We build bagging lines for feed, seed and cement plants, and our customers now want the end of the line from us too.
We need a ready-made robotic palletizing cell with a four-axis arm, which our own fitters can install and service.

1. Volume and cost: 40 cells a year, at a works cost of no more than €110,000 each.
2. Sacks: filled paper sacks of 25 kg, 500 × 600 × 148 mm, in a dusty hall. They arrive singly on our conveyor, 1,010 mm above the floor, with the 600 mm side along the travel.
3. Rate: 600 sacks an hour averaged over a shift, pallet changes included.
4. Duty: two shifts, 4,000 hours a year. Load-carrying frames must last five years.
5. Arm: rated for 130 kg at its tool flange, gripper included. The flange is ISO 9409-1-125, so that customers can fit other tools.
6. Pallets: 1,200 × 1,000 mm, stacked to 1,800 mm with the pallet. The same places must also locate a 1,200 × 800 mm pallet, for narrower sacks later.
7. Pallet change: one person with a hand truck takes a full pallet away while the cell works on.
8. Safety: guarding distances to ISO 13857, stopping distances to ISO 13855.
9. Sacks must stay held through a stop, a power cut or a burst hose.
10. Floor space: 7 × 6 m, cabinets included.
11. Supply: three-phase 400 V, at most 19 kW, and air at 6 bar.
12. Installation: no single lift above 1.5 t, as our fitters hire a small forklift.
13. Making: the maker is a general machine builder that cuts, forms, welds, machines and paints in house. Around it are foundries, forges, extruders, plastics and rubber moulders, gear cutters, heat treaters and electronics assemblers.

# The design

## Two sacks in each grip

600 sacks an hour leaves 6 s for one sack or 12 s for two. I plan 8.1 s for a grip: down, shut, lift, a quarter turn, down, open and back. One sack at a time is therefore too slow. Two sacks weigh 50 kg, which leaves 80 kg of the 130 for the gripper and its rotary feed.

The pair lies end to end, 500 × 1,200 mm, which is one row of a 1,200 × 1,000 pallet. A layer takes two grips.

## How high the arm must place

The last layer is laid at up to 1,800 − 148 = 1,652 mm. Its second row is let go with the fingers clear above the first, at about 1,652 + 148 + 25 = 1,825. The outer row lies 2,060 mm from the waist axis. The links are 1,320 and 1,270 mm, on a shoulder 1,490 mm above the floor. With the forearm at its limit of 23° above level, the wrist pivot stands at 1,490 + 1,294 + 496 = 3,280 mm. The fingers hang 1,124 lower, at 2,156. That is enough for 13 layers, 2,068 mm high.

## Options weighed

| Choice | Taken | Why the other loses |
|---|---|---|
| Arm's foot | pedestal, 780 mm | On the floor, the fingers reach 2,156 − 780 = 1,376 mm at the outer row |
| Elbow motor | at the elbow | A motor on the turret needs a drive crank, a rod and their bearings. Motor and reducer at the elbow cost 87 kg × 9.81 × 1.32 m = 1,130 N m, which the balancer covers |
| Forearm | cast aluminium | Iron adds an estimated 75 kg and 1,200 N m, and the shoulder then passes its 4,700 |
| Motors | one size for three axes | Three sizes fit each axis better, but split 120 motors a year into small lots. Cost decides |
| Castings | sand | A permanent mould would be spread over only 40 pieces a year. Cost decides |
| Holding sacks | fingers underneath | Suction leaks on dusty paper, and drops the sack when its supply fails |
| Fence | fine mesh close in | 120 mm squares need 850 mm to the gripper, which has about 370. Each side moves out 480, and the cell becomes 7.1 m wide |

## Keeping the gripper level

Two parallelograms run from the turret over a bell crank to the wrist, so no motor is spent on tilt. Load and wrist put about 455 N m on them. The upper one folds flat with the forearm 38° above level. At 23° its rod still has a lever of 491 × sin 15.4° = 130 mm and carries 3.5 kN. A hard stop stands at 25°. The rods turn on sealed tapered roller pairs of 40 mm bore.

## Torque at the four axes

| Axis | Needed | Available, rated |
|---|---|---|
| Waist | 1,100 kg m² (estimated) × 2.45 rad/s² = 2,700 N m, for 90° in 1.6 s | 35 N m × 148 × 0.85 = 4,400 |
| Shoulder, full reach | load 130 × 9.81 × 2.53 = 3,230; arm about 4,500; balancer −3,950; leaves 3,780 | 35 × 159 × 0.85 = 4,700 |
| Elbow, forearm level | 130 × 9.81 × 1.27 = 1,620, and about 850 for the links | 4,700 |
| Flange | 27 kg m² × 2.45 = 66 N m | 8.3 × 57 × 0.85 = 400 |

The waist and arm reducers are rated at 4,900 N m. Their built-in bearings carry the links. The shoulder's bearing tilts under an estimated 8.5 of its 11 kN m. The balancer is a gas cylinder of 18 to 22 kN, pinned 204 mm from the shoulder axis. The lower arm is a box of about 180 × 240 mm with 10 mm walls. The drive's peak of 12,250 N m stresses it to about 30 MPa at its slimmest, under the bell crank.

## Fingers between the rollers

Rollers of 70 mm at 120 mm pitch leave gaps of 50. The fingers are 10 mm rods in pairs, 34 mm over both, with 8 mm free on each side. They swing in under the sacks, and a pad comes down on top.

Two 50 mm cylinders shut each jaw: 2 × 1,963 mm² × 0.6 MPa × 0.129 m = 304 N m. Braking the waist asks an estimated 220. A check valve in each port of these cylinders traps the air when pressure is lost.

Motor rollers drive the conveyor in two zones. The first sack stops at the end plate, and the second closes up to it.

## Working beside an open gate

Each pallet place has an outer and an inner light curtain. When the outer one is broken, the inner one is armed and the arm works on at the other side. The inner beams stand about 430 mm from the open jaws. ISO 13855 asks 2,000 mm/s × 0.21 s = 420 at 14 mm resolution, so the waist is then held to 30°/s, and shoulder and elbow to 20°/s. A grip takes about 14 s in that state.

The fence's heavy 5 mm wires carry a push. Wires of 2 mm part the squares into openings under 40 mm, for which ISO 13857 asks 200 mm.

## Pieces and how they are made

| Pieces | Material | Process and what it asks |
|---|---|---|
| Base, turret, lower arm | ductile iron | cored sand casting, then milling; 1.5° draft, 4 mm stock |
| Crank shaft | ductile iron | sand casting, turned |
| Rod anchor | cast iron | sand casting, milled |
| Forearm, wrist body, bell crank, level rods | aluminium A356 | sand casting, milled |
| Pins, wrist shaft, tool flange, stop bushes | alloy steel 42CrMo4 | turned |
| Waist gears | alloy steel 42CrMo4 | hobbed, induction hardened, bores ground |
| Cable tube, wrist bush and spacer, centring boss | steel C45 | turned |
| Bearing caps | aluminium 6061-T6 | turned |
| Waist stop | mild steel S235 | turned; bends in a crash |
| Pedestal, conveyor, locators, fence | mild steel S235 | sawn tube and cut sheet, bent, welded, coated |
| Gripper frame and jaws | aluminium 6061-T6, sheets 5052-H32 | sawn, laser-cut, welded |
| Fingers and their bars | stainless steel 304 | bent, drilled, welded |

Motors, reducers, bearings, balancer, cylinders, curtains, controller and rotary feed are bought.

## Cables and air

The harness starts at three keyed sockets and an air fitting on the base, rises through the hollow waist and runs inside both links. Clamps on either side of waist, shoulder, elbow and wrist pivot keep the flexing away from the plugs. A rotary feed under the flange passes air and signals to the gripper and repeats the ISO face.

## Assembly and service

1. The waist reducer goes into the turret, the turret on to the base, and both on to the pedestal.
2. Shoulder reducer and lower arm follow. The balancer is pinned in without pressure and charged afterwards.
3. Then come forearm, wrist, bell crank and rods.
4. Gripper and harness complete the arm, and a pin through reamed holes masters each axis. Conveyor, pallet places, fence and cabinets are then anchored around it.

Each motor comes off from its own side with its gear. Four M20 threads in the base take eye bolts for lifting the arm.

## Check against the brief

| Need | Verdict |
|---|---|
| Cost | Not costed; served by equal motors, sand castings and sawn tube. Quotes must be summed against the €110,000 before release |
| Infeed at 1,010 mm | Met: 975 + 35 |
| 600 sacks an hour | To be tested; 8.1 s planned against 12. At 14 s beside an open gate the rate falls to about 510 |
| Frame life, 6 million grips | To be tested; the tower's welds see an estimated 23 MPa against 28 allowed. The roots of these fillets and the welds of jaws and pedestal have still to be worked out |
| Dust | To be tested; the rods' and the wrist's pivots have lip seals and caps, the jaws' only plain bushes |
| 130 kg, ISO flange | Met by the estimated torques above. 80 + 50 kg leaves nothing in hand, so the gripper must be weighed with its rotary feed, and lightened if they pass 80 |
| Stack of 1,800 mm | Met: 2,068 at the outer row |
| Both pallets located | Met: 1,030 mm between the sides, with the 800 mm pallet set against the back and the inner side. Two rows of today's sacks would overhang the 800 mm pallet by 200 |
| Pallet change | Not shown yet: the layout allows it at reduced speed, but it hangs on the curtain distance below |
| ISO 13857 | Missed. The mesh itself keeps about 370 mm against 200, but a person lying down could reach under its 180 mm floor gap. Before release, every panel over that gap needs a kick plate that leaves 20 mm at most, for which 120 mm is asked. Its fixing and its cut-outs for the controller's cables have still to be worked out, and the model doesn't have it |
| ISO 13855 | To be tested; only about 10 mm in hand, or 5 ms of stopping time. If a stop measured before release, with brake wear allowed for, takes over 0.21 s, I lower the speeds beside an open gate in the safety board's settings, and a grip there then takes over 14 s. The infeed curtain stands about 500 mm from the gripper's frame, with the arm at full speed: 500 ÷ 2,000 = 0.25 s. That stopping time and the one for the outer curtains aren't worked out yet; a curtain that proves too close must move out |
| Sacks held | To be tested; 304 against 220 N m |
| 7 × 6 m | Met: 6.18 × 5.22 |
| 400 V, 19 kW, 6 bar | 400 V and 6 bar met. Power to be measured, under a limit: motors 18.0 kW and 24 V supplies 0.6, before losses, if all give their rating at once. Losses above 0.4 kW would then pass 19, so the controller holds the joint draw of its four drives, losses included, to 18.0. With an estimated 0.7 for the 24 V supplies and their losses, that makes 18.7; if the cell draws over 19, the limit goes lower. The limit may slow some moves, so the rate is tested with it set |
| Lift of 1.5 t | To be weighed: the arm is an estimated 1,150 to 1,360 kg. If it passes 1.5 t, turret and lower arm are lifted singly, by their own eye bolts |

Besides the floor gap, one more miss stays open. The motor seats lie within 0.08 to 0.11 mm of their reducers, where reducer makers usually ask 0.03 to 0.05. The supplier has still to be asked; unless it agrees, the seats must be bored to its limit. One trade-off remains: some short milled and cut edges are drawn square, and the shop breaks them by hand.

design.py (build123d, millimetres) builds the pieces and their assembly, and ends with product, the parts list, where each made piece names the folder of its shop programs. Part 1 of 6:

FILE: design.py
"""Sack palletizing cell: a four-axis arm with its gripper, pedestal, conveyor, pallet stations, fence and cabinets."""

import math
from bisect import bisect
from collections import defaultdict, namedtuple
from contextlib import contextmanager
from functools import cache
from itertools import accumulate

from build123d import *


# ---------------------------------------------------------------- axes and links
PEDESTAL_H = 780
SHOULDER_OUT, SHOULDER_UP = 350, 710  # from the waist axis and the base face
LOWER_ARM, FOREARM = 1320, 1270
FOREARM_RISE = 3
WRIST_OUT, WRIST_DOWN = 280, 250  # from the wrist pivot to the tool face
REAR_PIN, FRONT_PIN = (-420, 215), (385, 305)  # the short sides of the two levelling parallelograms
EAR_PIN, FORK_PIN = (200, 38), (-285, 235)  # the balancer's pins, on the lower arm and on the turret; it is neutral at 5 degrees of backward lean
LEAN, SPREAD, FOREARM_MOST, OVERRUN = (-40, 85), (25, 155), 23, 2  # of the lower arm, between the arms, of the forearm above level; each hard stop stands so many degrees further
BALANCER_X = -210
TURRET_UP, WAIST_SEAT = 295, 150  # the turret's underside and the waist reducer's seat, above the base face
HOUSING_UP = SHOULDER_UP - TURRET_UP
DRAFT, STOCK = 1.5, 4  # of all sand castings
PLAY, SPIGOT_PLAY = 0.02, 0.14  # off a shaft that slides into its seat, and off a large turned spigot

# ---------------------------------------------------------------- drives
# Along a motor's axis from its flange face: the laminations, the rear bearing shield, the encoder's cap.
Motor = namedtuple("Motor", "square length spigot circle screw flange shaft shaft_l key rotor stator bearing stack_from stack shield cap_from cap")
BIG_MOTOR = Motor(180, 430, 114.3, 200, 12, 20, 35, 79, (10, 8, 63), 110, 156, (45, 85, 19), 60, 170, 272, 360, 130)
SMALL_MOTOR = Motor(130, 270, 110, 145, 8, 12, 22, 58, (6, 6, 40), 70, 110, (25, 52, 15), 44, 80, 150, 220, 92)
SHAFT_SHOULDER, PLUG_OUT = 4, 26  # before the flange face; beside the case
# Along a reducer's axis from its output face: flange from, flange to, end of the case, face of its motor.
Reducer = namedtuple("Reducer", "carrier body flange_d case_circle case_count case_screw out_circle out_count out_screw flange_from flange_to length motor_at hub seal")
ARM_REDUCER = Reducer(240, 272, 325, 298, 24, 12, 180, 15, 16, 45, 73, 125, 175, 55, 80)
WRIST_REDUCER = Reducer(140, 190, 222, 206, 16, 8, 104, 12, 10, 20, 35, 84, 167, 36, 52)
WAIST_REDUCER = Reducer(400, 450, 520, 485, 24, 12, 300, 18, 16, 100, 145, 168, 0, 220, 170)
ARM_RATIO, WRIST_RATIO, WAIST_RATIO = 159, 57, 37
SHOULDER_X, ELBOW_X, FLANGE_T = -48, -98, 23  # the output faces; the tool flange under its reducer
PILOT = 8  # how deep a reducer's carrier sits in the lower arm
SKIRT = 14  # from an output face to the rim of the housing round it
MODULE, PINION_TEETH, GEAR_TEETH, GEAR_W, BACKLASH = 3, 32, 128, 35, 0.15
WAIST_MOTOR_X = MODULE * (PINION_TEETH + GEAR_TEETH) / 2
GEAR_UP, ROOF_UP, ROOF_BOSS_UP, WAIST_MOTOR_UP = 100, 143, 189, 225  # above the turret's underside
GEAR_BORE, GEAR_CIRCLE, GEAR_SUNK = 160, 190, 9
PINION_L, PINION_W, PINION_HUB, WASHER_T = 124, 41, 62, 6
TUBE_D, TUBE_BORE, TUBE_L, TUBE_CIRCLE, TUBE_FLANGE, TUBE_PILOT = 130, 108, 368, 150, (166, 10), (132, 26)  # its length counts from the flange's face
ROOF_BORE = 144  # round the tube; it is bored with the waist's seats, and the motor's pilot is set out from it
CASE_FROM, GEARS_W, END_WALL, PLUG_T, O_RING = PILOT + 2, 12, 8, 8, 3  # inside a reducer
INPUT_SEAL_W, TUBE_SEAL, CARRIER_SEAL = 8, (130, 170, 12), (130, 170, 12)
TOOL_CIRCLE, TOOL_D, TOOL_RECESS, TOOL_PIN, TOOL_PIN_TURN, TOOL_PIN_IN, TOOL_SUNK = 125, 160, 80, 10, 30, 8, 11  # ISO 9409-1-125-6-M10
STOP_D, STOP_CORE, STOP_SLEEVE, STOP_SPIGOT, STOP_SCREW = 64, 40, 39, 16, 20  # a steel bush in a urethane sleeve, with its spigot in the casting
STOP_H, LEVEL_STOP_H, STOP_BOSS = 45, 115, 38
SHOULDER_STOP_R, SHOULDER_PAD, ELBOW_STOP_R, ELBOW_PAD = 264, 132, 228, 128  # each pair of stops, and half the width over the pads that meet it
WAIST_PIN_D, WAIST_PIN_SUNK, WAIST_PIN_H, WAIST_COLLAR, WAIST_PIN_CIRCLE = 60, 80, 118, (96, 10), 78
WAIST_SLEEVE, WAIST_LUG = (56, 90, 60), (100, 465)  # seat, outside, length; the turret's lug, its width and reach
DOWEL_D, DIAMOND_D, DOWEL_L, DOWEL_IN, ARM_DOWEL, WAIST_DOWEL = 10, 9.9, 30, 12, (-62, 0), (-120, 0)  # clocks each link to its reducer
GEAR_BEARING, DRAIN_R = (150, 190, 20), 120  # 61830, one at each end of the centre gear's sleeve; the waist's grease way
SPRING_BORE, SPRING_T, SPRING_WAVES, SPRING_H, SPRING_FREE = 172, 0.8, 7, 4, 7  # the upper one floats under a wave spring of 530 N, which takes up 1 mm each way

# ---------------------------------------------------------------- passive pivots
EYE_D, EYE_W, EYE_GAP, EYE_CIRCLE, EYE_LIP = 104, 70, 4, 86, 12
EYE_BACK = 1.5  # an eye's cast back falls so far short of its width
ROD_BEARING, ROD_SEAL = (40, 68, 38), (50, 62, 7)  # bore, outside, width
CRANK_BEARING, CRANK_SEAL = (65, 100, 46), (75, 90, 8)
WRIST_BEARING, WRIST_SEAL = (50, 80, 20), (60, 72, 8)
PIN_D, PIN_HEAD, PIN_CIRCLE, HEAD_T, BOSS_W = 50, 84, 68, 8, 70
BALANCER_PIN_D, BALANCER_PIN_L = 40, 143
EAR_X, BALANCER_HEAD_X = -318, -288  # the ear's outside; the faces under the balancer pins' heads
CRANK_X, CRANK_HUB_X, CRANK_CIRCLE = -319, (-326, -250), 122
LOWER_ROD_X, UPPER_ROD_X = -136, -210  # middle planes of the rods
STUB_X, STUB_PILOT, STUB_CIRCLE = -225, 220, 250
WRIST_EYE, WRIST_CIRCLE, CHEEK_IN, CHEEK_OUT = 60, 104, 78, 150
CAP_T, CAP_HOLLOW, NUT_PAST = 8, 2, 3  # a bearing cap's plate and its recess; a pin's thread beyond its nut
SHAFT_NUTS = {40: (56, 12, 1.5), 50: (70, 14, 1.5), 65: (85, 16, 2)}  # GUK, with a nylon locking ring: outside, width, pitch
STUB_T, STUB_FLANGE, WRIST_CAP_IN, SHIM = 20, 280, 10, 0.5
BUSH_PROUD = 1  # the wrist's nut bears on a bush that slides in its cheek, so it clamps the bearings and doesn't bend the fork
BALANCER_SHORTEST, BALANCER_LONGEST = 675, 875
WINDOW_D, WINDOW_BOSS, WINDOW_SCREWS = 70, 108, (-44, 44)
ARM_WINDOWS, ARM_WINDOW_X = ((-35, 520), (-35, 930)), -124
FOREARM_WINDOWS, FOREARM_WINDOW_X = ((400, 0), (960, 0)), 70

# ---------------------------------------------------------------- base and turret
BASE_HALF, BASE_CORNER, BASE_T, BASE_PAD = 430, 90, 26, 40
BASE_BOLTS = [(sx * a, sy * b) for sx in (-1, 1) for sy in (-1, 1) for a, b in ((390, 290), (290, 390))]
BASE_DOWELS, BASE_DOWEL_SUNK = [(-385, 200), (385, -150)], 22
BOX_HALF, BOX_Y, BOX_H, BOX_WALL = 235, -600, 225, 10
PLATE_SCREWS = [(x, z) for x in (-200, 0, 200) for z in (24, 196)]
STOP_Y, STOP_UP, BASE_RIM, BOX_RING = -428, 230, 20, (-100, -420)
STOP_SOCKET, STOP_RIB = 54, 20  # the radius of the waist stop's socket, and the two ribs that carry it
FLOOR_UNDER = 122  # underside of the floor that carries the waist reducer
TURRET_PARTING, DECK_UP, ANCHOR_UP = 60, 145, 186
ANCHOR_SCREWS = [(x, y) for x in (20, 80) for y in (-150, -290)]
ANCHOR_DOWELS = [(50, -165), (50, -280)]
ANCHOR_FOOT = 25
TOOLING_D = 6.6  # the holes by which a casting is screwed to the machine; they are plugged afterwards
EARTH_AT, HARNESS_AT, HARNESS_UP, HARNESS_SCREWS = (400, 0), (15, 320), 41, (-41, 41)  # the earth screw on the base and the harness clamp on the turret
TRUNK_RING, TRUNK_UP, TRUNK_ASIDE, TRUNK_SCREWS = 36, 54, 10, (-42, 62)  # the clamps on the whole harness, before and behind the waist
TRUNK_LINES = [(36, 9, 14), (30, 27, 8), (36, -9, 14), (30, -27, 8)]  # across, up and diameter of the waist's and the shoulder's cables, beside the ring of the others
RING_LINES = (14, 8, 11, 8, 12, 7)  # elbow, flange, air and signals
BASE_CLAMP_Y, BRACKET_UP, TRUNK_T, TRUNK_SEAT, BRACKET_SCREWS = -205, 208, 6, 40, [(-25, -91), (25, -91)]
WRIST_CLAMP = (126, 170, -75)  # the last clamp, on the wrist's cheek
FEED_BORE, FEED_ROTOR, FEED_D, FEED_H = 50, 160, 200, 80  # the rotary feed between tool flange and gripper
FEED_INLETS, FEED_OUTLETS, FEED_FITTING = [(-16, 28), (16, 52)], (150, 210), 24  # air, signals: across and up on the stator; degrees round the rotor
# Threads for the swivel eye bolts by which the whole arm, the turret and the lower arm are lifted
BASE_EYES, TURRET_EYES, ARM_EYE = 352, (298, (33, 124, 304)), (-208, 179)
# Each axis is mastered by a pin through two reamed holes that line up across it: the waist at 90 degrees, the others at 0
ZERO_D, WAIST_ZERO, SHOULDER_ZERO, ELBOW_ZERO, FLANGE_ZERO = 8, 362, (184, 150), (176, -55), 166
CHEEK_SLOT, CHEEK_SLOT_AT = (140, 20), (-294, 45, 157)

PLATE_W, PLATE_H, PLATE_T = 440, 190, 4  # the connector plate, and what it carries
PLUG_L = 100
SOCKETS, SOCKET_SCREWS = [(-158, 0), (-94, 0), (-30, 0)], [(u, v) for u in (-16, 16) for v in (-51.5, 51.5)]
AIR_INLET, BOARD_AT, PACK_AT, PACK_SCREWS, PACK_LEAD = (28, -40), (115, 28), (115, -42), (-44, 44), -24
BOARD_W, BOARD_H, BOARD_T, BOARD_R, STANDOFF_L = 90, 56, 1.6, 3, 10
BOARD_INLET, BOARD_OUTLETS = (-36.5, 0), [(u, v) for u in (-17.5, 24) for v in (-16, 16)]
BOARD_HOLES = [(u, v) for u in (-40, 40) for v in (-23, 23)]

# Lofted links: place along the link, across from and to, sideways from and to, fullness, parting.
ARM_PARTING, ARM_WALL = -215, 10
ARM_ROWS = [(z, -w, w, -310, x, 7, ARM_PARTING) for z, w, x in (
    (255, 134, -66), (330, 130, -88), (450, 122, -124), (560, 120, -132), (930, 120, -132), (1080, 122, -122), (1230, 130, -100))]
FOREARM_PARTING, FOREARM_WALL = -5, 11
FOREARM_ROWS = [(y, low, high, near, far, 7, FOREARM_PARTING) for y, low, high, near, far in (
    (60, -172, 186, -78, 66), (250, -158, 170, -78, 66), (500, -122, 142, -74, 66), (800, -95, 112, -68, 65),
    (1060, -74, 84, -60, 60), (1170, -56, 58, -54, 54), (1235, -48, 48, -50, 50))]
LOWER_ROD_ROWS = [(s, bow - w, bow + w, -t, t, 5, 0) for s, bow, w, t in (
    (20, 6, 36, 22), (160, 50, 42, 22), (400, 104, 48, 23), (660, 122, 50, 23), (920, 104, 48, 23), (1160, 50, 42, 22), (1300, 6, 36, 22))]
UPPER_ROD_ROWS = [(s, -w, w, -t, t, 5, 0) for s, w, t in ((20, 36, 23), (150, 29, 22), (635, 31, 22), (1120, 29, 22), (1250, 36, 23))]

# ---------------------------------------------------------------- gripper, from the face of its top plate
Tube = namedtuple("Tube", "w h wall r")
# The tower's posts are thick-walled, and stand on cross beams as deep as the frame; both are welded all round, with fillets of 5
TOP_PLATE, TOWER_POST, TOWER_AT, TOWER_H = (310, 520, 15), Tube(60, 60, 5, 2), (120, 225), 200
FRAME_TUBE, FRAME_L, FRAME_W = Tube(60, 80, 3, 2), 1560, 460
END_TUBE = FRAME_TUBE._replace(wall=2)  # the frame's ends only tie the long beams
BEAM_X = (FRAME_W - FRAME_TUBE.w) / 2
CROSS_Y, CROSS_W, CROSS_T, CROSS_EYE_X = 420, 90, 12, 130
JAW_PIVOT, JAW_ARM_Y, JAW_OPEN, ARM_T = (160, -344), 484, 48, 20
JAW_TUBE, JAW_AT, JAW_L = Tube(50, 60, 3, 2), (278, -694), 1500
CYLINDER_Y, FRAME_PIN, JAW_PIN = 165, (278, -240), (333, -729)  # shut, a jaw's cylinders stand at the end of their stroke
LUG_T, LUG_GAP, LUG_EYE, LUG_RIM = 12, 26, 20, 14  # every pivot lies between two lugs
PIVOT_D, PIVOT_L, BUSH_D, BUSH_COLLAR = 16, LUG_GAP + 2 * LUG_T, 22, 2.5
SHEET_T, SHEET_TOP, SHEET_LOW, SLOT_PITCH = 2, -410, -775, 40
FINGER_BAR, BAR_L, BAR_SCREWS = Tube(20, 8, 0, 0), 1376, (-600, -456, *range(-360, 361, 120), 456, 600)  # between the fingers, clear of the jaw's arms
BACKING, BACKING_L = Tube(40, 6, 0, 0), 1250  # inside a jaw's beam, under the comb's screws
FINGER_D, FINGER_NOSE, FINGER_Z, FINGER_TIP, FINGER_BEND, FINGER_PAIR = 10, 2.5, -794, 30, 40, 24
PAD_Z, PAD_SIZE = -480, (220, 1000, 6)
GUIDE_X, GUIDE_D, GUIDE_BUSH, GUIDE_FLANGE, GUIDE_CIRCLE = -78, 30, (45, 123), (74, 10), 60  # the pad's guides
AIR_BORE, AIR_ROD, AIR_SQUARE, AIR_END, AIR_PISTON, AIR_SCREWS = 50, 20, 65, 41, 24, 46.5  # ISO 15552
JAW_STROKE, PAD_STROKE, JAW_BARREL_FROM = 125, 200, 27
JAW_SHORTEST = 170 + JAW_STROKE + 8.2 + 64  # between its pins: XD of ISO 15552, the lock nut as set, and the M16 rod eye
PORT_THREAD, FITTING_L, CHECK_L, CHECK_PILOTS = (13.16, 1.337, 8), 14, 42, (20, (13, 25))  # G1/4; a check valve stands in each port of a jaw's cylinder
VALVE_Y, VALVE_SIZE, VALVE_SCREWS = -170, (150, 80, 55), (-66, 66)
EYE_SCREWS = (-17, 17)

# ---------------------------------------------------------------- pedestal, conveyor and stations
PEDESTAL_HALF, PEDESTAL_T, SKIM, LEG_AT = 420, 30, 0.5, 310
LEG_TUBE, LEG_RIB, LEG_FOOT, LEG_FOOT_T = Tube(120, 120, 8, 16), Tube(40, 8, 0, 0), 190, 20
ROLLER_D, ROLLER_PITCH, ROLLER_COUNT, ROLLER_Y, ROLLER_Z = 70, 120, 15, 930, 975
ZONES = (0, 5)  # the motor rollers: one zone holds the first sack at the stop, and the other brings the second up to it
BELT_HEAD, BELT_TRACKS, BELT_W, BELT_T, ROLLER_NECK = 30, (298, 311), 9, 2, 284
BELT_STRETCH, BELT_BITE = 0.025, 0.2  # an elastic belt is so much longer fitted than free, and sinks so far into its heads
BELT_FREE = round((2 * ROLLER_PITCH + math.pi * BELT_HEAD) / (1 + BELT_STRETCH))
GUARD_T, GUARD_SCREWS, GUARD_SCREW_Z = 2, (-720, -240, 240, 720), 57  # over the belts
RAIL_IN, RAIL_T, RAIL_TOP, RAIL_LOW, RAIL_FLANGE, RAIL_PAST = 325, 4, 992, 912, 88, 40
STAND_TUBE, STAND_X, STAND_Y, STAND_FOOT, TIE_TUBE = Tube(80, 80, 3, 6), 280, (1105, 2485), 40, Tube(40, 60, 3, 6)
END_STOP_TOP, END_STOP_W, END_STOP_LIP = 1150, 460, 30  # it stands between the shut jaws, and between two pairs of fingers
STOP_FOOT, STOP_SHOULDER, END_STOP_SCREW = (636, 80), 50, (280, 44)  # the stop's foot lies on the rails' flanges
EYE_STRIP_W, EYE_AHEAD = 60, 46
# A station takes the 1000 x 1200 pallet of EN 13698-2, or the 800 x 1200 one of EN 13698-1 against its back and inner side; it is sized to them
PALLET, SACK, LAYERS = (1000, 1200, 144), (500, 600, 148), 10
STATION_X, STATION_W, STATION_TO = 1810, PALLET[0] + 30, 650
STATION_FROM = STATION_TO - PALLET[1] - 10
LOCATOR_T, LOCATOR_FLANGE, LOCATOR_H, LOCATOR_LIP = 4, 44, 136, (36, 56)
LOCATOR_EYE_Z = 111

# ---------------------------------------------------------------- fence, columns and cabinets
FENCE_H, FIELD, FOOT_T, PLUG_RIM = 2800, 1190, 10, 4
POST_TUBE, PANEL_TUBE, WIRE, MESH_SQUARE = Tube(70, 70, 4, 8), Tube(35, 35, 2, 3), 5, 120
FINE_WIRE, MESH_OPENING = 2, 40  # fine wires part each square of the mesh into openings no larger than ISO 13857 allows at 200 from a hazard
MESH_SPLIT = math.ceil((MESH_SQUARE + FINE_WIRE) / (MESH_OPENING + FINE_WIRE))
MESH_LOW, MESH_LAP = 180, 20  # the mesh runs on below the bottom rail, but the floor gap that it leaves still needs a kick plate for ISO 13857; it lies so far on an outer rail
PANEL_LOW = FENCE_H - 3 * PANEL_TUBE.w - 2 * FIELD
PANEL_SCREWS = (450, 1700, 2650)
NARROW, MIDDLE, WIDE, FRONT = 620, 1135, 1275, 1720  # panels, from post to post
SIDE_RUN, BACK_RUN = [NARROW, WIDE, WIDE, MIDDLE], [MIDDLE, MIDDLE, WIDE, MIDDLE, MIDDLE]
SIDE_X, SIDE_FROM, FRONT_Y = 2980, -1705, -1660
CORNER = SIDE_X - sum(BACK_RUN) / 2  # from a corner of the fence to each of its two posts
BACK_Y = SIDE_FROM + sum(SIDE_RUN) + CORNER
Curtain = namedtuple("Curtain", "width deep low top brackets")
CURTAIN = Curtain(55, 40, 250, 2720, (290, 2690))  # its lowest beam is under the 300 of ISO 13855
GATE_CURTAIN = CURTAIN._replace(brackets=(290, 2450))
INFEED_CURTAIN, INFEED_OUT = Curtain(30, 28, MESH_LOW, 1520, (300, 1400)), 20  # it stands so far outside the middle of its posts
BRACKET_T, BRACKET_JAW, BRACKET_GRIP = 14, 5, 5  # a curtain's bracket: base, jaw, and what its screw clamps
COLUMN_TUBE, COLUMN_H, COLUMN_X, COLUMN_Y, COLUMN_PLATE = Tube(80, 80, 4, 8), 2730, 1010, (-1700, 2630), 180
GATE_TUBE, GATE_H, GATE_X, GATE_PLATE, GATE_PLATE_X = Tube(140, 80, 4, 8), 2570, 2870, 385, 2895
HEAD_H, BUTTON_BOX, BUTTON_Z, BUTTON_SCREWS = 150, (120, 45, 290), 1760, (-130, 130)
BUTTON_ASIDE, BUTTON_ROWS = 28, (85, 20)
CONTROLLER, CONTROLLER_Y, PLINTH_H = (1000, 690, 1170), -1735, 110
DOOR, DOOR_AT = (800, 20, 810), (80, 725)
CABINET, CABINET_Z, CABINET_BARS, CABINET_SCREW_X = (640, 345, 900), 1515, (1730, 2350), 295
AIR_UNIT_L, AIR_UNIT_OUT, AIR_UNIT_Z = 200, 50, 1730  # on the cell cabinet's far side
RIVET_NUT_D, KEY_HOLE = 11, 16  # M8 threads in thin tube; the way for an M8 head through a tube's outer wall

# ---------------------------------------------------------------- modelling helpers
PITCH = {3: 0.5, 4: 0.7, 5: 0.8, 6: 1, 8: 1.25, 10: 1.5, 12: 1.75, 16: 2, 20: 2.5}
CLEAR = {3: 3.4, 4: 4.5, 5: 5.5, 6: 6.6, 8: 9, 10: 11, 12: 13.5, 16: 17.5, 20: 22}
SIDES = {"+X": (1, 0, 0), "-X": (-1, 0, 0), "+Y": (0, 1, 0), "-Y": (0, -1, 0), "+Z": (0, 0, 1), "-Z": (0, 0, -1)}
ON_FLOOR = (Align.CENTER, Align.CENTER, Align.MIN)
HANGING = (Align.CENTER, Align.CENTER, Align.MAX)
LEAD_IN, BEND_RADIUS, CENTRE_HOLE = 0.8, 1.25, 5
EDGE_BREAK, SHEET_BREAK, CAST_ROUND = 0.5, 0.3, 2  # on the edges that a hand meets: milled or in plate, in sheet, and as cast

# One machined feature, cut from that side, with its mouths at the points.
#   face: takes the stock off a disc (or a rectangle, d = (length, width)), leaving `inner` free; depth is the stock.
#   seat: a round seat with a lead-in, opened from `inner`.   spot, pocket: a counterbore, drilled or milled.
#   drill, ream, tap: holes; depth is that of the full size.   dowel: a blind hole, reamed in a jig.   gap: the two inner faces of a fork.
#   slot: a groove with round ends, d = (length, width).   rim, mouth: breaks the outline, or the largest opening, of the plane face at each point.
Cut = namedtuple("Cut", "kind side points d depth inner", defaults=(0,))


def facing(side, at=(0, 0, 0)):
    """The plane at that point that looks toward a side."""
    return Plane(origin=at, x_dir=(0, 1, 0) if side[1] == "X" else (1, 0, 0), z_dir=SIDES[side])


def polar(radius, degrees, about=(0, 0)):
    return (about[0] + radius * math.cos(math.radians(degrees)), about[1] + radius * math.sin(math.radians(degrees)))


def circle_of(d, count, first=0, about=(0, 0)):
    return [polar(d / 2, first + 360 * k / count, about) for k in range(count)]


def at_x(x, points):
    return [(x, y, z) for y, z in points]


def at_y(y, points):
    return [(x, y, z) for x, z in points]


def at_z(z, points):
    return [(x, y, z) for x, y in points]


def belt(circles):
    """The face inside a belt laid counter-clockwise round circles (u, v, r); a negative r makes a hollow curve."""
    pairs = list(zip(circles, circles[1:] + circles[:1]))
    normals = [math.degrees(math.atan2(b[1] - a[1], b[0] - a[0]) - math.acos((a[2] - b[2]) / math.dist(a[:2], b[:2]))) for a, b in pairs]
    edges = []
    for k, (a, b) in enumerate(pairs):
        came, goes = normals[k - 1], normals[k]
        sweep = (goes - came) % 360 if a[2] > 0 else -((came - goes) % 360)
        if a[2]:
            edges.append(Edge.make_three_point_arc(*(polar(a[2], came + sweep * f, a) for f in (0, 0.5, 1))))
        edges.append(Edge.make_line(polar(a[2], goes, a), polar(b[2], goes, b)))
    return Face(Wire(edges))


def outline(corners):
    """A polygon through (u, v) or (u, v, corner radius)."""
    face = Face(Wire.make_polygon([c[:2] for c in corners]))
    for u, v, radius in (c for c in corners if len(c) == 3):
        face = face.fillet_2d(radius, [face.vertices().sort_by_distance((u, v, 0))[0]])
    return face


def oblong(u0, u1, v0, v1, radius):
    return outline([(u0, v0, radius), (u1, v0, radius), (u1, v1, radius), (u0, v1, radius)])


def turned(profile, plane=Plane.XY):
    """A half section (radius, height[, corner radius]) revolved about the plane's normal."""
    return plane * Solid.revolve(Plane.XZ * outline(profile), 360, Axis.Z)


def about_x(profile, y=0, z=0):
    return turned(profile, facing("+X", (0, y, z)))


def prism(face, plane, start, end):
    return Solid.extrude(plane.offset(start) * face, plane.z_dir * (end - start))


def drafted(face, plane, start, parting, end, edge=0):
    """A cast slab from start to end along the plane's normal, widest at the parting, with rounded rims."""
    halves = []
    for reach in (start - parting, end - parting):
        if reach:
            root = plane.offset(parting) * face
            root = root if root.normal_at().dot(plane.z_dir) * reach > 0 else -root
            half = Solid.extrude_taper(root, plane.z_dir * reach, DRAFT)
            rim = half.faces().sort_by(Axis(plane.origin, plane.z_dir * reach))[-1].edges()
            halves.append(half.fillet(edge, rim) if edge else half)
    return halves[0].fuse(*halves[1:]) if len(halves) > 1 else halves[0]


def boss(radius, start, parting, end, y=0, z=0, edge=5):
    """A round cast boss along x."""
    lean = math.tan(math.radians(DRAFT))
    side = [(radius - lean * abs(x - parting), x, edge) for x in (start, end)]
    return about_x([(0, start), side[0], *([(radius, parting)] if start < parting < end else []), side[1], (0, end)], y, z)


def cored(d, start, end, y=0, z=0):
    """The hole that a core leaves for a bore along x."""
    return about_x([(0, start), (d / 2 - STOCK, start), (d / 2 - STOCK, end), (0, end)], y, z)


def cutter(cut):
    """What one feature takes away, with its mouth at the origin."""
    if cut.kind == "slot":
        reach, r = (cut.d[0] - cut.d[1]) / 2, cut.d[1] / 2
        return prism(belt([(-reach, 0, r), (reach, 0, r)]), Plane.XY, -cut.depth, STOCK)
    if isinstance(cut.d, tuple):
        return Solid.make_box(*cut.d, cut.depth, Plane((-cut.d[0] / 2, -cut.d[1] / 2, 0)))
    if cut.kind == "face":
        return turned([(cut.inner / 2, 0), (cut.d / 2, 0), (cut.d / 2, cut.depth), (cut.inner / 2, cut.depth)])
    r, depth = cut.d / 2, cut.depth
    if cut.kind == "seat":
        return turned([(0, 0), (r + LEAD_IN, 0), (r, -LEAD_IN), (r, -depth), (0, -depth)])
    if cut.kind in ("spot", "pocket"):
        return turned([(0, 0), (r, 0), (r, -depth), (0, -depth)])
    core, further = pilot_hole(cut)
    step = [(core / 2, -depth), (core / 2, -depth - further)][:(core < cut.d) + bool(further)]
    point = math.radians(31 if cut.kind == "dowel" else 20)
    return turned([(0, 0), (r, 0), (r, -depth), *step, (0, -depth - further - core / 2 * math.tan(point))])


def pilot_hole(cut):
    """The drill that goes ahead of a tap or reamer, and how much deeper it goes."""
    if cut.kind == "tap":
        return round(cut.d - PITCH[cut.d] + 0.01, 1), 3 * PITCH[cut.d]
    return {"ream": (cut.d - 0.3, 2), "dowel": (cut.d - 0.3, 0)}.get(cut.kind, (cut.d, 0))


def broken_wires(all_faces, cut):
    """The outlines or openings along which a rim or mouth cut runs."""
    flat = all_faces.filter_by(GeomType.PLANE).filter_by(facing(cut.side))
    found = [flat.filter_by_position(Axis(p, SIDES[cut.side]), -0.1, 0.1).sort_by_distance(p)[0] for p in cut.points]
    return [face.outer_wire() if cut.kind == "rim" else face.inner_wires().sort_by(SortBy.LENGTH)[-1] for face in found]


def machine(cuts):
    """Takes the features out of the part that is being built."""
    for cut in cuts:
        if cut.kind in ("rim", "mouth"):
            chamfer([edge for wire in broken_wires(faces(), cut) for edge in wire.edges()], cut.depth)
        else:
            tool = cutter(cut)
            add([facing(cut.side, p) * tool for p in cut.points], mode=Mode.SUBTRACT)


def section(x, y0, y1, z0, z1, n, mid):
    """A link's outline across its length: n says how square it is, and both halves lean in from the parting."""
    y, half, edges = (y0 + y1) / 2, (y1 - y0) / 2, []
    for high in (z1 - mid, z0 - mid):
        lean = math.tan(math.radians(DRAFT + 0.5)) * abs(high)
        turns = [k * math.pi / 400 for k in range(401)]
        rise = [abs(math.sin(t)) ** (2 / n) if 0 < k < 400 else 0 for k, t in enumerate(turns)]
        fine = [Vector(x, y + (half - lean * r) * math.copysign(abs(math.cos(t)) ** (2 / n), math.cos(t)), mid + high * r) for t, r in zip(turns, rise)]
        run = [0, *accumulate((b - a).length for a, b in zip(fine, fine[1:]))]
        spots = [(bisect(run, s := run[-1] * k / 16) - 1, s) for k in range(1, 16)]
        points = [fine[0], *(fine[i] + (fine[i + 1] - fine[i]) * ((s - run[i]) / (run[i + 1] - run[i])) for i, s in spots), fine[-1]]
        ways = [Vector(0, -lean, way * high).normalized() * (run[-1] / 16) for way in (1, -1)]
        edges.append(Edge.make_spline(points, ways, parameters=list(range(17)), scale=False))
    return Wire(edges)


def evenly(rows, count=20):
    """Rows at even steps, on curves that pass through the given ones and never overshoot them."""
    rates = [[(v - u) / (b[0] - a[0]) for u, v in zip(a, b)] for a, b in zip(rows, rows[1:])]
    slopes = [rates[0], *([2 * p * q / (p + q) if p * q > 0 else 0 for p, q in zip(a, b)] for a, b in zip(rates, rates[1:])), rates[-1]]
    out = []
    for i in range(count):
        s = rows[0][0] + (rows[-1][0] - rows[0][0]) * i / (count - 1)
        k = min(bisect([r[0] for r in rows], s), len(rows) - 1) - 1
        h = rows[k + 1][0] - rows[k][0]
        t = (s - rows[k][0]) / h
        out.append([(1 + 2 * t) * (1 - t) ** 2 * a + t * (1 - t) ** 2 * h * p + t * t * (3 - 2 * t) * b + t * t * (t - 1) * h * q
                    for a, b, p, q in zip(rows[k], rows[k + 1], slopes[k], slopes[k + 1])])
    return out


def lofted(rows, plane, wall=0, span=(-math.inf, math.inf)):
    """A smooth link through rows; with a wall, the room inside it over that span."""
    rows = [(s, y0 + wall, y1 - wall, z0 + wall, z1 - wall, n, mid) for s, y0, y1, z0, z1, n, mid in evenly(rows) if span[0] <= s <= span[1]]
    return Solid.make_loft([plane * section(*row) for row in rows])


# ---------------------------------------------------------------- the arm's castings
def housing_cuts(reducer, motor, front, back, output, centre, rim=48):
    """The seats of a reducer, cut from the front, and of its motor, cut from the back about the neck that the front has bored; output is the reducer's output face."""
    way = Vector(SIDES[back])

    def ring(d, count, along, first=0):
        plane = facing(back, Vector(output) + way * along)
        return [tuple(plane.from_local_coords(p)) for p in circle_of(d, count, first)]

    def mouth(along):
        return [tuple(Vector(output) + way * along)]

    skirt = reducer.flange_d + 9
    return [
        Cut("face", front, mouth(centre), skirt + 2 * rim, STOCK + 2, skirt - 16),
        Cut("seat", front, mouth(centre), skirt, reducer.flange_to - centre, reducer.body - 2 * STOCK),
        Cut("seat", front, mouth(reducer.flange_to), reducer.body, reducer.length - reducer.flange_to + 3, reducer.body - 2 * STOCK),
        Cut("seat", front, mouth(reducer.motor_at - 36), reducer.seal - 8, 16, reducer.seal - 14),  # the neck round the input gear
        Cut("tap", front, ring(reducer.case_circle, reducer.case_count, reducer.flange_to), reducer.case_screw, 2 * reducer.case_screw + 1),
        Cut("face", back, mouth(reducer.motor_at), 1.6 * motor.square, STOCK + 2),
        Cut("seat", back, mouth(reducer.motor_at), motor.spigot, 8, reducer.seal - 14),
        Cut("seat", back, mouth(reducer.motor_at - 8), reducer.seal, 14, reducer.seal - 14),
        Cut("tap", back, ring(motor.circle, 4, reducer.motor_at, 45), motor.screw, 2 * motor.screw),
    ]


def housing_room(reducer, rim):
    """The grease room of a reducer as cast, as a half section from its output face."""
    bore, neck = reducer.body / 2 - STOCK, reducer.seal / 2 - 7
    return [(0, rim - 10), (reducer.flange_d / 2, rim - 10), (reducer.flange_d / 2, reducer.flange_to - STOCK), (bore, reducer.flange_to - STOCK),
            (bore, reducer.length + 4), (bore - 14, reducer.motor_at - 38), (neck, reducer.motor_at - 34), (neck, reducer.motor_at + 10), (0, reducer.motor_at + 10)]


def pin_cuts(side, mouth, through=0, sunk=0):
    """A boss that takes a flanged pin: the face under its head, its threads and, if it is cored through, its bore."""
    ring = [tuple(facing(side, mouth).from_local_coords(p)) for p in circle_of(PIN_CIRCLE, 4, 45)]
    above = tuple(Vector(mouth) + Vector(SIDES[side]) * sunk)
    first = Cut("pocket", side, [above], PIN_HEAD + 3, sunk) if sunk else Cut("face", side, [mouth], EYE_D + 2, STOCK + 2)
    return [first, *[Cut("seat", side, [mouth], PIN_D, through)] * bool(through), Cut("tap", side, ring, 6, 14)]


def eye_cuts(side, mouth, bearing=ROD_BEARING, seal=ROD_SEAL, width=EYE_W, circle=EYE_CIRCLE):
    """An eye that takes a bearing pair, its seal and its cap."""
    plane = facing(side, mouth)
    return [Cut("face", side, [mouth], circle + 30, STOCK + 2), Cut("seat", side, [mouth], bearing[1], width - EYE_LIP, seal[1] - 2 * STOCK),
            Cut("seat", side, [tuple(plane.from_local_coords((0, 0, EYE_LIP - width)))], seal[1], EYE_LIP - EYE_BACK + 0.5, seal[1] - 2 * STOCK),
            Cut("tap", side, [tuple(plane.from_local_coords(p)) for p in circle_of(circle, 4, 45)], 6, 14)]


def stop_offset(radius, pad):
    """The angle between a link's middle and a stop that touches its pad."""
    return math.degrees(math.asin((pad + STOP_D / 2) / radius))


def window_cuts(x, windows, tap_depth=14):
    """The ways for the harness into a hollow link, each with the threads of its clamp."""
    return [Cut("face", "+X", at_x(x, windows), WINDOW_BOSS + 6, STOCK + 1), Cut("seat", "+X", at_x(x, windows), WINDOW_D, 24, WINDOW_D - 2 * STOCK),
            Cut("tap", "+X", [(x, y, z + v) for y, z in windows for v in WINDOW_SCREWS], 6, tap_depth)]


DRAIN_AT = polar(DRAIN_R, 60)
BASE_LIFTS, TURRET_LIFTS = [(u * BASE_EYES, v * BASE_EYES) for u in (-1, 1) for v in (-1, 1)], [polar(TURRET_EYES[0], a) for a in TURRET_EYES[1]]
BASE_CONE = [(0, -STOCK), (356, -STOCK), (354, 68, 6), (340, 78, 8), (310, 280, 8), (0, 280)]
BASE_CUTS = [
    Cut("face", "-Z", [(0, -85, 0)], (880, 1050), STOCK + 1),
    Cut("face", "-Z", [(0, 0, FLOOR_UNDER)], 370, STOCK + 1, 110),
    Cut("face", "-Z", [(TRUNK_ASIDE, BASE_CLAMP_Y, FLOOR_UNDER)], (140, 50), STOCK + 1),
    Cut("seat", "-Z", [(0, 0, FLOOR_UNDER)], TUBE_PILOT[0] + 2, 2, TUBE_PILOT[0] - 2 * STOCK),
    Cut("tap", "-Z", at_z(FLOOR_UNDER, circle_of(TUBE_CIRCLE, 4, 45) + [(x, BASE_CLAMP_Y) for x in TRUNK_SCREWS]), 6, 14),
    Cut("drill", "-Z", at_z(FLOOR_UNDER, circle_of(WAIST_REDUCER.out_circle, WAIST_REDUCER.out_count)), CLEAR[16], 36),
    Cut("drill", "-Z", at_z(0, BASE_BOLTS), CLEAR[20], 48),
    Cut("drill", "-Z", [(*DRAIN_AT, FLOOR_UNDER)], CLEAR[20], 36),  # reaches the waist reducer's drain plug
    Cut("ream", "-Z", at_z(0, BASE_DOWELS), 16, 34),
    *(Cut(kind, "-Z", [(*EARTH_AT, 0)], 0, EDGE_BREAK) for kind in ("rim", "mouth")),
    Cut("seat", "+Z", [(0, 0, WAIST_SEAT + PILOT)], WAIST_REDUCER.carrier, PILOT, 110),
    Cut("seat", "+Z", [(0, 0, WAIST_SEAT)], TUBE_PILOT[0], WAIST_SEAT - FLOOR_UNDER, TUBE_PILOT[0] - 2 * STOCK),
    Cut("ream", "+Z", [(*WAIST_DOWEL, WAIST_SEAT)], DOWEL_D, DOWEL_L - DOWEL_IN),
    Cut("spot", "+Z", at_z(BASE_PAD + 6, BASE_BOLTS + BASE_LIFTS), 42, 6),
    Cut("spot", "+Z", [(*EARTH_AT, BASE_T)], 20, 2),
    Cut("face", "+Z", [(0, STOP_Y + 12, STOP_UP)], (130, 150), STOCK + 1),
    Cut("seat", "+Z", [(0, STOP_Y, STOP_UP)], WAIST_PIN_D, WAIST_PIN_SUNK + 1, WAIST_PIN_D - 2 * STOCK),
    Cut("rim", "+Z", [(0, -WAIST_ZERO, STOP_UP)], 0, EDGE_BREAK),
    Cut("mouth", "+Z", [(0, 298, BASE_CONE[-1][1])], 0, EDGE_BREAK),
]
BASE_TOOLING = [Cut("drill", "+Z", at_z(WAIST_SEAT, circle_of(550, 6)), TOOLING_D, 26)]
BASE_JIG = [Cut("tap", "-Y", at_y(BOX_Y, PLATE_SCREWS), 6, 14), Cut("tap", "+Z", [(*EARTH_AT, BASE_T - 2)], 8, 14),
            Cut("tap", "+Z", at_z(STOP_UP, circle_of(WAIST_PIN_CIRCLE, 2, 0, (0, STOP_Y))), 6, 14), Cut("dowel", "+Z", [(0, -WAIST_ZERO, STOP_UP)], ZERO_D, 16),
            Cut("tap", "+Z", at_z(BASE_PAD, BASE_LIFTS), 20, BASE_PAD + 6)]


@cache
def base_skin():
    with BuildPart() as skin:
        add(drafted(oblong(-BASE_HALF, BASE_HALF, -BASE_HALF, BASE_HALF, BASE_CORNER), Plane.XY, -STOCK, -STOCK, BASE_T, 8))
        edge, inside = BASE_HALF - 10, BASE_HALF - 10 - BASE_RIM
        rim = drafted(oblong(-edge, edge, -edge, edge, BASE_CORNER - 10), Plane.XY, 10, 10, BASE_T + 10, 4)
        rim -= drafted(oblong(-inside, inside, -inside, inside, BASE_CORNER - 10 - BASE_RIM), Plane.XY, 0, BASE_T + 12, BASE_T + 12)
        rim = rim.fillet(CAST_ROUND, rim.faces().sort_by(Axis.Z)[-1].inner_wires()[0].edges())
        add(rim - drafted(oblong(EARTH_AT[0] - 40, BASE_HALF, -40, 40, 4), Plane.XY, 0, BASE_T + 12, BASE_T + 12))  # open at the earth screw, where it drains
        add(turned(BASE_CONE))
        pad = drafted(belt([(390, 290, 30), (352, 352, 52), (290, 390, 30), (306, 306, 26)]), Plane.XY, 10, 10, BASE_PAD + STOCK, 4)
        add([Rot(Z=a) * pad for a in (0, 90, 180, 270)])
        add(drafted(oblong(-BOX_HALF, BOX_HALF, BOX_Y - 60, -180, 24), Plane.XY, -STOCK, -STOCK, BOX_H, 14))  # connector box
        split(bisect_by=Plane.XZ.offset(-BOX_Y), keep=Keep.BOTTOM)
        fillet(skin.faces().sort_by(Axis.Y)[0].edges().sort_by(Axis.Z)[1:], CAST_ROUND)
        add(drafted(oblong(-58, 58, STOP_Y - 56, STOP_Y + 80, 24), Plane.XY, BOX_H - 6, BOX_H - 6, STOP_UP + STOCK))
        add(turned([(0, BOX_H - 6), (28, BOX_H - 6), (26, BOX_H + 8, 3), (16, BOX_H + 8, 3), (14, BOX_H + 1), (0, BOX_H + 1)], Plane.XY.shift_origin((*BOX_RING, 0))))
    return skin.part


@cache
def base_room():
    bore = TUBE_PILOT[0] / 2 - STOCK
    with BuildPart() as room:
        add(prism(oblong(-BOX_HALF + 15, BOX_HALF - 15, BOX_Y + 22, -200, 14), Plane.XY, BOX_WALL, BOX_H - BOX_WALL))
        add(turned([(0, 0), (358, 0), (314, 280), (0, 280)]), mode=Mode.SUBTRACT)
        add(prism(belt([(0, STOP_Y, STOP_SOCKET), (0, -300, STOP_SOCKET)]), Plane.XY, STOP_UP - WAIST_PIN_SUNK, STOP_UP), mode=Mode.SUBTRACT)  # ties the stop's socket to the cone
        half = STOP_SOCKET - STOP_RIB - 8
        between = belt([(-half, -340, 8), (-half, -370, 8), (0, STOP_Y, -STOP_SOCKET), (half, -370, 8), (half, -340, 8)])
        add(drafted(between, Plane.XY, FLOOR_UNDER, FLOOR_UNDER, STOP_UP - 24, 5))  # cores that tie out to two ribs, which freeze with the walls
        add(Pos(Y=STOP_Y) * turned([(0, BOX_H - 100), (WAIST_PIN_D / 2 - STOCK, BOX_H - 100), (WAIST_PIN_D / 2 - STOCK, STOP_UP + 10), (0, STOP_UP + 10)]))
        add(prism(oblong(-90, 90, 32, 108, 20), Plane.XZ, 250, 400))  # the harness's way into the bell
        add(prism(oblong(-182, 182, 42, 178, 16), Plane.XZ, -BOX_Y - 40, -BOX_Y + 30))
        add(turned([(0, -10), (338, -10), (334, 62), (322, 72), (314, 128, 12), (190, 128), (176, FLOOR_UNDER - STOCK), (bore, FLOOR_UNDER - STOCK),
                    (bore, WAIST_SEAT + PILOT), (220, WAIST_SEAT + PILOT), (232, WAIST_SEAT), (314, WAIST_SEAT, 12), (292, 290), (0, 290)]))
        pad = Pos(TRUNK_ASIDE, BASE_CLAMP_Y) * oblong(-66, 66, -20, 20, 8)  # for the harness's clamp
        add(drafted(pad, Plane.XY, FLOOR_UNDER - STOCK, FLOOR_UNDER + 10, FLOOR_UNDER + 10), mode=Mode.SUBTRACT)
    return room.part


def make_base():
    with BuildPart() as base:
        add(base_skin())
        add(base_room(), mode=Mode.SUBTRACT)
        machine(BASE_TOOLING + BASE_CUTS + BASE_JIG)
    return base.part


HOUSING = (SHOULDER_OUT, HOUSING_UP)
SHOULDER_STOPS = [polar(SHOULDER_STOP_R, 90 - lean + way * (OVERRUN + stop_offset(SHOULDER_STOP_R, SHOULDER_PAD)), HOUSING) for lean, way in zip(LEAN, (1, -1))]
SHOULDER_PORTS = [(SHOULDER_X + ARM_REDUCER.motor_at, SHOULDER_OUT, HOUSING_UP + way * 104) for way in (1, -1)]  # grease in, grease out
WAIST_PORTS = [(*polar(156, a), ROOF_UP + 18) for a in (206, 180)]  # grease in, air out; the old grease leaves under the base
TUBE_SEAL_UP = ROOF_UP + GEAR_BEARING[2] + SPRING_H
HOUSING_TOP = HOUSING_UP + 214

TURRET_CUTS = [
    Cut("face", "-Z", [(0, 0, 0)], 560, STOCK + 1, 430),
    Cut("seat", "-Z", [(0, 0, 0)], WAIST_REDUCER.body, 25, 410),
    Cut("tap", "-Z", at_z(0, circle_of(WAIST_REDUCER.case_circle, WAIST_REDUCER.case_count, 7.5)), 12, 25),
    Cut("seat", "-Z", [(0, 0, ROOF_UP)], GEAR_BEARING[1], TUBE_SEAL_UP - ROOF_UP, ROOF_BORE - 2 * STOCK),
    Cut("seat", "-Z", [(0, 0, TUBE_SEAL_UP)], TUBE_SEAL[1], TUBE_SEAL[2] + 2, ROOF_BORE - 2 * STOCK),
    Cut("seat", "-Z", [(0, 0, TUBE_SEAL_UP + TUBE_SEAL[2] + 2)], ROOF_BORE, 10, ROOF_BORE - 2 * STOCK),
    Cut("face", "+Z", [(WAIST_MOTOR_X, 0, WAIST_MOTOR_UP)], (200, 200), STOCK + 1),
    Cut("seat", "+Z", [(WAIST_MOTOR_X, 0, WAIST_MOTOR_UP)], BIG_MOTOR.spigot, 35, 106),
    Cut("tap", "+Z", at_z(WAIST_MOTOR_UP, circle_of(BIG_MOTOR.circle, 4, 45, (WAIST_MOTOR_X, 0))), 12, 24),
    Cut("face", "+Z", [(0, BRACKET_SCREWS[0][1], BRACKET_UP)], (90, 40), STOCK + 1),
    Cut("tap", "+Z", at_z(BRACKET_UP, BRACKET_SCREWS), 6, 14),
    Cut("face", "+Z", [(5, -220, ANCHOR_UP)], (230, 230), STOCK + 1),
    Cut("tap", "+Z", at_z(ANCHOR_UP, ANCHOR_SCREWS), 16, 34),
    Cut("ream", "+Z", at_z(ANCHOR_UP, ANCHOR_DOWELS), 10, 16),
    Cut("spot", "+Z", [(x, y, z + 4) for x, y, z in WAIST_PORTS], 18, 4),
    Cut("tap", "+Z", WAIST_PORTS, 6, 21),
    *housing_cuts(ARM_REDUCER, BIG_MOTOR, "-X", "+X", (SHOULDER_X, *HOUSING), SKIRT),
    Cut("tap", "+X", SHOULDER_PORTS, 6, 14), Cut("drill", "+X", SHOULDER_PORTS, 5, 46),
]
FORK_CUTS = [*pin_cuts("-X", (BALANCER_HEAD_X, *FORK_PIN)), Cut("slot", "-X", [CHEEK_SLOT_AT], CHEEK_SLOT, 10)]
LIFT_SEAT = DECK_UP - 2
LIFT_CUTS = [Cut("spot", "+Z", [at], 38, DECK_UP - LIFT_SEAT) for at in at_z(DECK_UP, TURRET_LIFTS)]
SHOULDER_LOBE_X = SHOULDER_X + SKIRT + 2
TURRET_TOOLING = [Cut("drill", "+Z", at_z(DECK_UP, circle_of(596, 4, 45)), TOOLING_D, 20),
                  Cut("drill", "-X", at_x(SHOULDER_LOBE_X, SHOULDER_STOPS), TOOLING_D, 80), Cut("drill", "-X", [(-294, -110, 195)], TOOLING_D, 54)]
TURRET_JIG = [Cut("tap", "-X", at_x(SHOULDER_LOBE_X, SHOULDER_STOPS), STOP_SCREW, 60), Cut("dowel", "-X", at_x(SHOULDER_LOBE_X, SHOULDER_STOPS), STOP_CORE, STOP_SPIGOT + 1),
              Cut("drill", "+Z", [(-WAIST_ZERO, 0, DECK_UP - 7)], ZERO_D + 2, DECK_UP - 7 - TURRET_PARTING), Cut("ream", "+Z", [(-WAIST_ZERO, 0, TURRET_PARTING)], ZERO_D, 38),
              Cut("dowel", "-X", [(SHOULDER_X + SKIRT, *polar(*SHOULDER_ZERO, HOUSING))], ZERO_D, 16),
              Cut("ream", "-X", [(BALANCER_HEAD_X, *FORK_PIN)], BALANCER_PIN_D, 165),
              Cut("tap", "+Z", [(HARNESS_AT[0] + x, HARNESS_AT[1], HOUSING_TOP) for x in HARNESS_SCREWS], 6, 14), Cut("tap", "+Z", at_z(LIFT_SEAT, TURRET_LIFTS), 16, 34)]


def cheek(profile, x0, x1):
    """An upright wall on the turret, drafted from the parting."""
    lean = 260 * math.tan(math.radians(DRAFT))
    flanks = outline([(x0, TURRET_PARTING), (x1, TURRET_PARTING), (x1 - lean, TURRET_PARTING + 260), (x0 + lean, TURRET_PARTING + 260)])
    return prism(belt(profile), Plane.YZ, x0 - 1, x1 + 1) & prism(flanks, Plane.XZ, -500, 500)


@cache
def turret_skin():
    rim, back = SHOULDER_X + SKIRT - STOCK, SHOULDER_X + ARM_REDUCER.motor_at + STOCK
    fork = [(*FORK_PIN, 52), (-325, 40, 20), (-190, 40, 20)]
    with BuildPart() as skin:
        add(turned([(0, -STOCK), (270, -STOCK), (272, 12), (331, 12), (369, 48, 8), (370, TURRET_PARTING), (369, 87), (360, 95),
                    (358, DECK_UP, 10), (250, DECK_UP), (244, DECK_UP + 3), (232, ROOF_UP + 20, 10), (126, ROOF_UP + 20, 4), (123, ROOF_BOSS_UP, 6), (0, ROOF_BOSS_UP)]))
        add(drafted(oblong(WAIST_MOTOR_X - 98, WAIST_MOTOR_X + 98, -98, 98, 22), Plane.XY, DECK_UP - 10, DECK_UP - 10, WAIST_MOTOR_UP + STOCK, 3))
        add(drafted(oblong(-102, 112, -322, -118, 20), Plane.XY, DECK_UP - 10, DECK_UP - 10, ANCHOR_UP + STOCK, 3))
        add(drafted(Pos(0, BRACKET_SCREWS[0][1]) * oblong(-40, 40, -12, 12, 8), Plane.XY, ROOF_BOSS_UP - 4, ROOF_BOSS_UP - 4, BRACKET_UP + STOCK, 2))
        add(drafted(oblong(-WAIST_LUG[0] / 2, WAIST_LUG[0] / 2, 335, WAIST_LUG[1], 8), Plane.XY, 14, TURRET_PARTING, 84, 4))  # meets the waist stop
        add(cheek([(*FORK_PIN, 54), (-330, 40, 20), (225, 40, 20), (175, 142, 28), (-20, 226, -50)], BALANCER_HEAD_X - 8, -241))
        add(cheek(fork, -179, -128))
        add(about_x([(0, rim), (212, rim, 3), (212, 30, 30), (166, 66, 30), (160, back - 14, 16), (134, back, 3), (0, back)], *HOUSING))
        add(prism(belt([(*HOUSING, 200), (*SHOULDER_STOPS[0], STOP_BOSS), (132, 150, 14), (330, 90, 20), (*SHOULDER_STOPS[1], STOP_BOSS)]), Plane.YZ, SHOULDER_LOBE_X, 14))
        add([boss(STOP_BOSS - 8, 0, 0, 44, *p, 4) for p in SHOULDER_STOPS])
        pad = prism(outline([(-52, 24), (52, 24), (55, TURRET_PARTING), (52, DECK_UP - 7), (-52, DECK_UP - 7)]), Plane.YZ, 322, 372)
        add([pad, Rot(Z=180) * pad, prism(oblong(rim + 3, 64, SHOULDER_OUT - 50, SHOULDER_OUT + 50, 12), Plane.XY, HOUSING_UP + 150, HOUSING_TOP)])  # it stands on these to be milled
        rib = outline([(0, DECK_UP - 6), (130, DECK_UP - 6), (96, 310), (0, 310)])
        add([prism(rib, Plane.XZ, -y - 10, -y + 10) for y in (240, 305)])
    return skin.part


@cache
def turret_room():
    under, seat, bore = DECK_UP - 16, GEAR_BEARING[1] / 2 - STOCK, ROOF_BORE / 2 - STOCK
    floor, ceiling = DECK_UP + 14, WAIST_MOTOR_UP - 34  # of the chamber under the motor
    with BuildPart() as room:
        add(turned([(268, -10), (316, -10), (316, 14), (350, 50), (352, 60), (351.5, 80), (346, 95), (344, under - 8), (335, under), (231, under), (223, under - 8), (223, 70), (228, 63), (263, 45), (268, 37)]))
        with PolarLocations(290, 8, start_angle=22.5):  # ribs
            Box(160, 16, 220, align=ON_FLOOR, mode=Mode.SUBTRACT)
        with Locations((WAIST_MOTOR_X, 0, 30)):
            Cylinder(74, 150, align=ON_FLOOR, mode=Mode.SUBTRACT)
        add([Pos(at) * turned([(0, under - 14), (18, under - 14, 3), (20, DECK_UP), (0, DECK_UP)]) for at in TURRET_LIFTS], mode=Mode.SUBTRACT)
        add(turned([(0, -10), (221, -10), (221, 21), (205, 21), (205, ROOF_UP - 5), (200, ROOF_UP), (seat, ROOF_UP), (seat, TUBE_SEAL_UP - STOCK),
                    (bore, TUBE_SEAL_UP - STOCK), (bore, ROOF_BOSS_UP + 10), (0, ROOF_BOSS_UP + 10)]))
        well = [(0, 66), (58, 66), (58, DECK_UP), (68, floor), (68, ceiling), (53, WAIST_MOTOR_UP - 30), (53, WAIST_MOTOR_UP + 10), (0, WAIST_MOTOR_UP + 10)]
        add(turned(well, Plane.XY.shift_origin((WAIST_MOTOR_X, 0, 0))))
        add(drafted(Pos(X=WAIST_MOTOR_X) * oblong(-76, 76, -76, 76, 46), Plane.XY, floor, floor + 8, ceiling, 6))  # the chamber cores the corners of the motor's pad out
        hollow = prism(outline([(325, -64), (352, -38, 12), (352, 38, 12), (325, 64)]), Plane.XY, 40, under - 5)
        add([hollow, Rot(Z=180) * hollow])  # keeps the wall even behind the two side pads
        outer = outline([(-80, -304, 12), (-2, -304, 12), (-2, -262, 8), (82, -262, 12), (82, -226, 12), (-80, -226, 12)])
        add([drafted(pocket, Plane.XY, under - 5, under - 5, ANCHOR_UP - 22, 6) for pocket in (outer, oblong(-80, -2, -186, -136, 12))])  # cores the anchor's pad out beside its screws
    return room.part


def shoulder_room():
    return turned(housing_room(ARM_REDUCER, SKIRT), facing("+X", (SHOULDER_X, *HOUSING)))


def make_turret():
    with BuildPart() as turret:
        add(turret_skin())
        add([turret_room(), shoulder_room()], mode=Mode.SUBTRACT)
        machine(TURRET_TOOLING + TURRET_CUTS + LIFT_CUTS + FORK_CUTS + TURRET_JIG)
    return turret.part


ANCHOR_PIN = (SHOULDER_OUT + REAR_PIN[0], HOUSING_UP + REAR_PIN[1] - ANCHOR_UP)
ANCHOR_X = LOWER_ROD_X + EYE_W / 2 + EYE_GAP
ANCHOR_PARTING, ANCHOR_STOCK = ANCHOR_X + 28, 6
ANCHOR_CUTS = [
    *(Cut("face", "-Z", [(5, y, 0)], (230, 80), STOCK + 3) for y in (-296, -148)),
    Cut("spot", "+Z", at_z(ANCHOR_FOOT + 8, ANCHOR_SCREWS), 30, 8),
    *pin_cuts("+X", (ANCHOR_X + BOSS_W, *ANCHOR_PIN), BOSS_W + 0.5),
]
ANCHOR_JIG = [Cut("drill", "-Z", at_z(0, ANCHOR_SCREWS), CLEAR[16], 36), Cut("ream", "-Z", at_z(0, ANCHOR_DOWELS), 10, 36)]
ANCHOR_TOOLING = [Cut("drill", "-Z", [(x, y, 4) for x in (50, 92) for y in (-250, -194)], TOOLING_D, 32),
                  Cut("drill", "+X", at_x(ANCHOR_PARTING + 17, [(-270, 70), (-165, 70), (-120, 330)]), TOOLING_D, 36)]
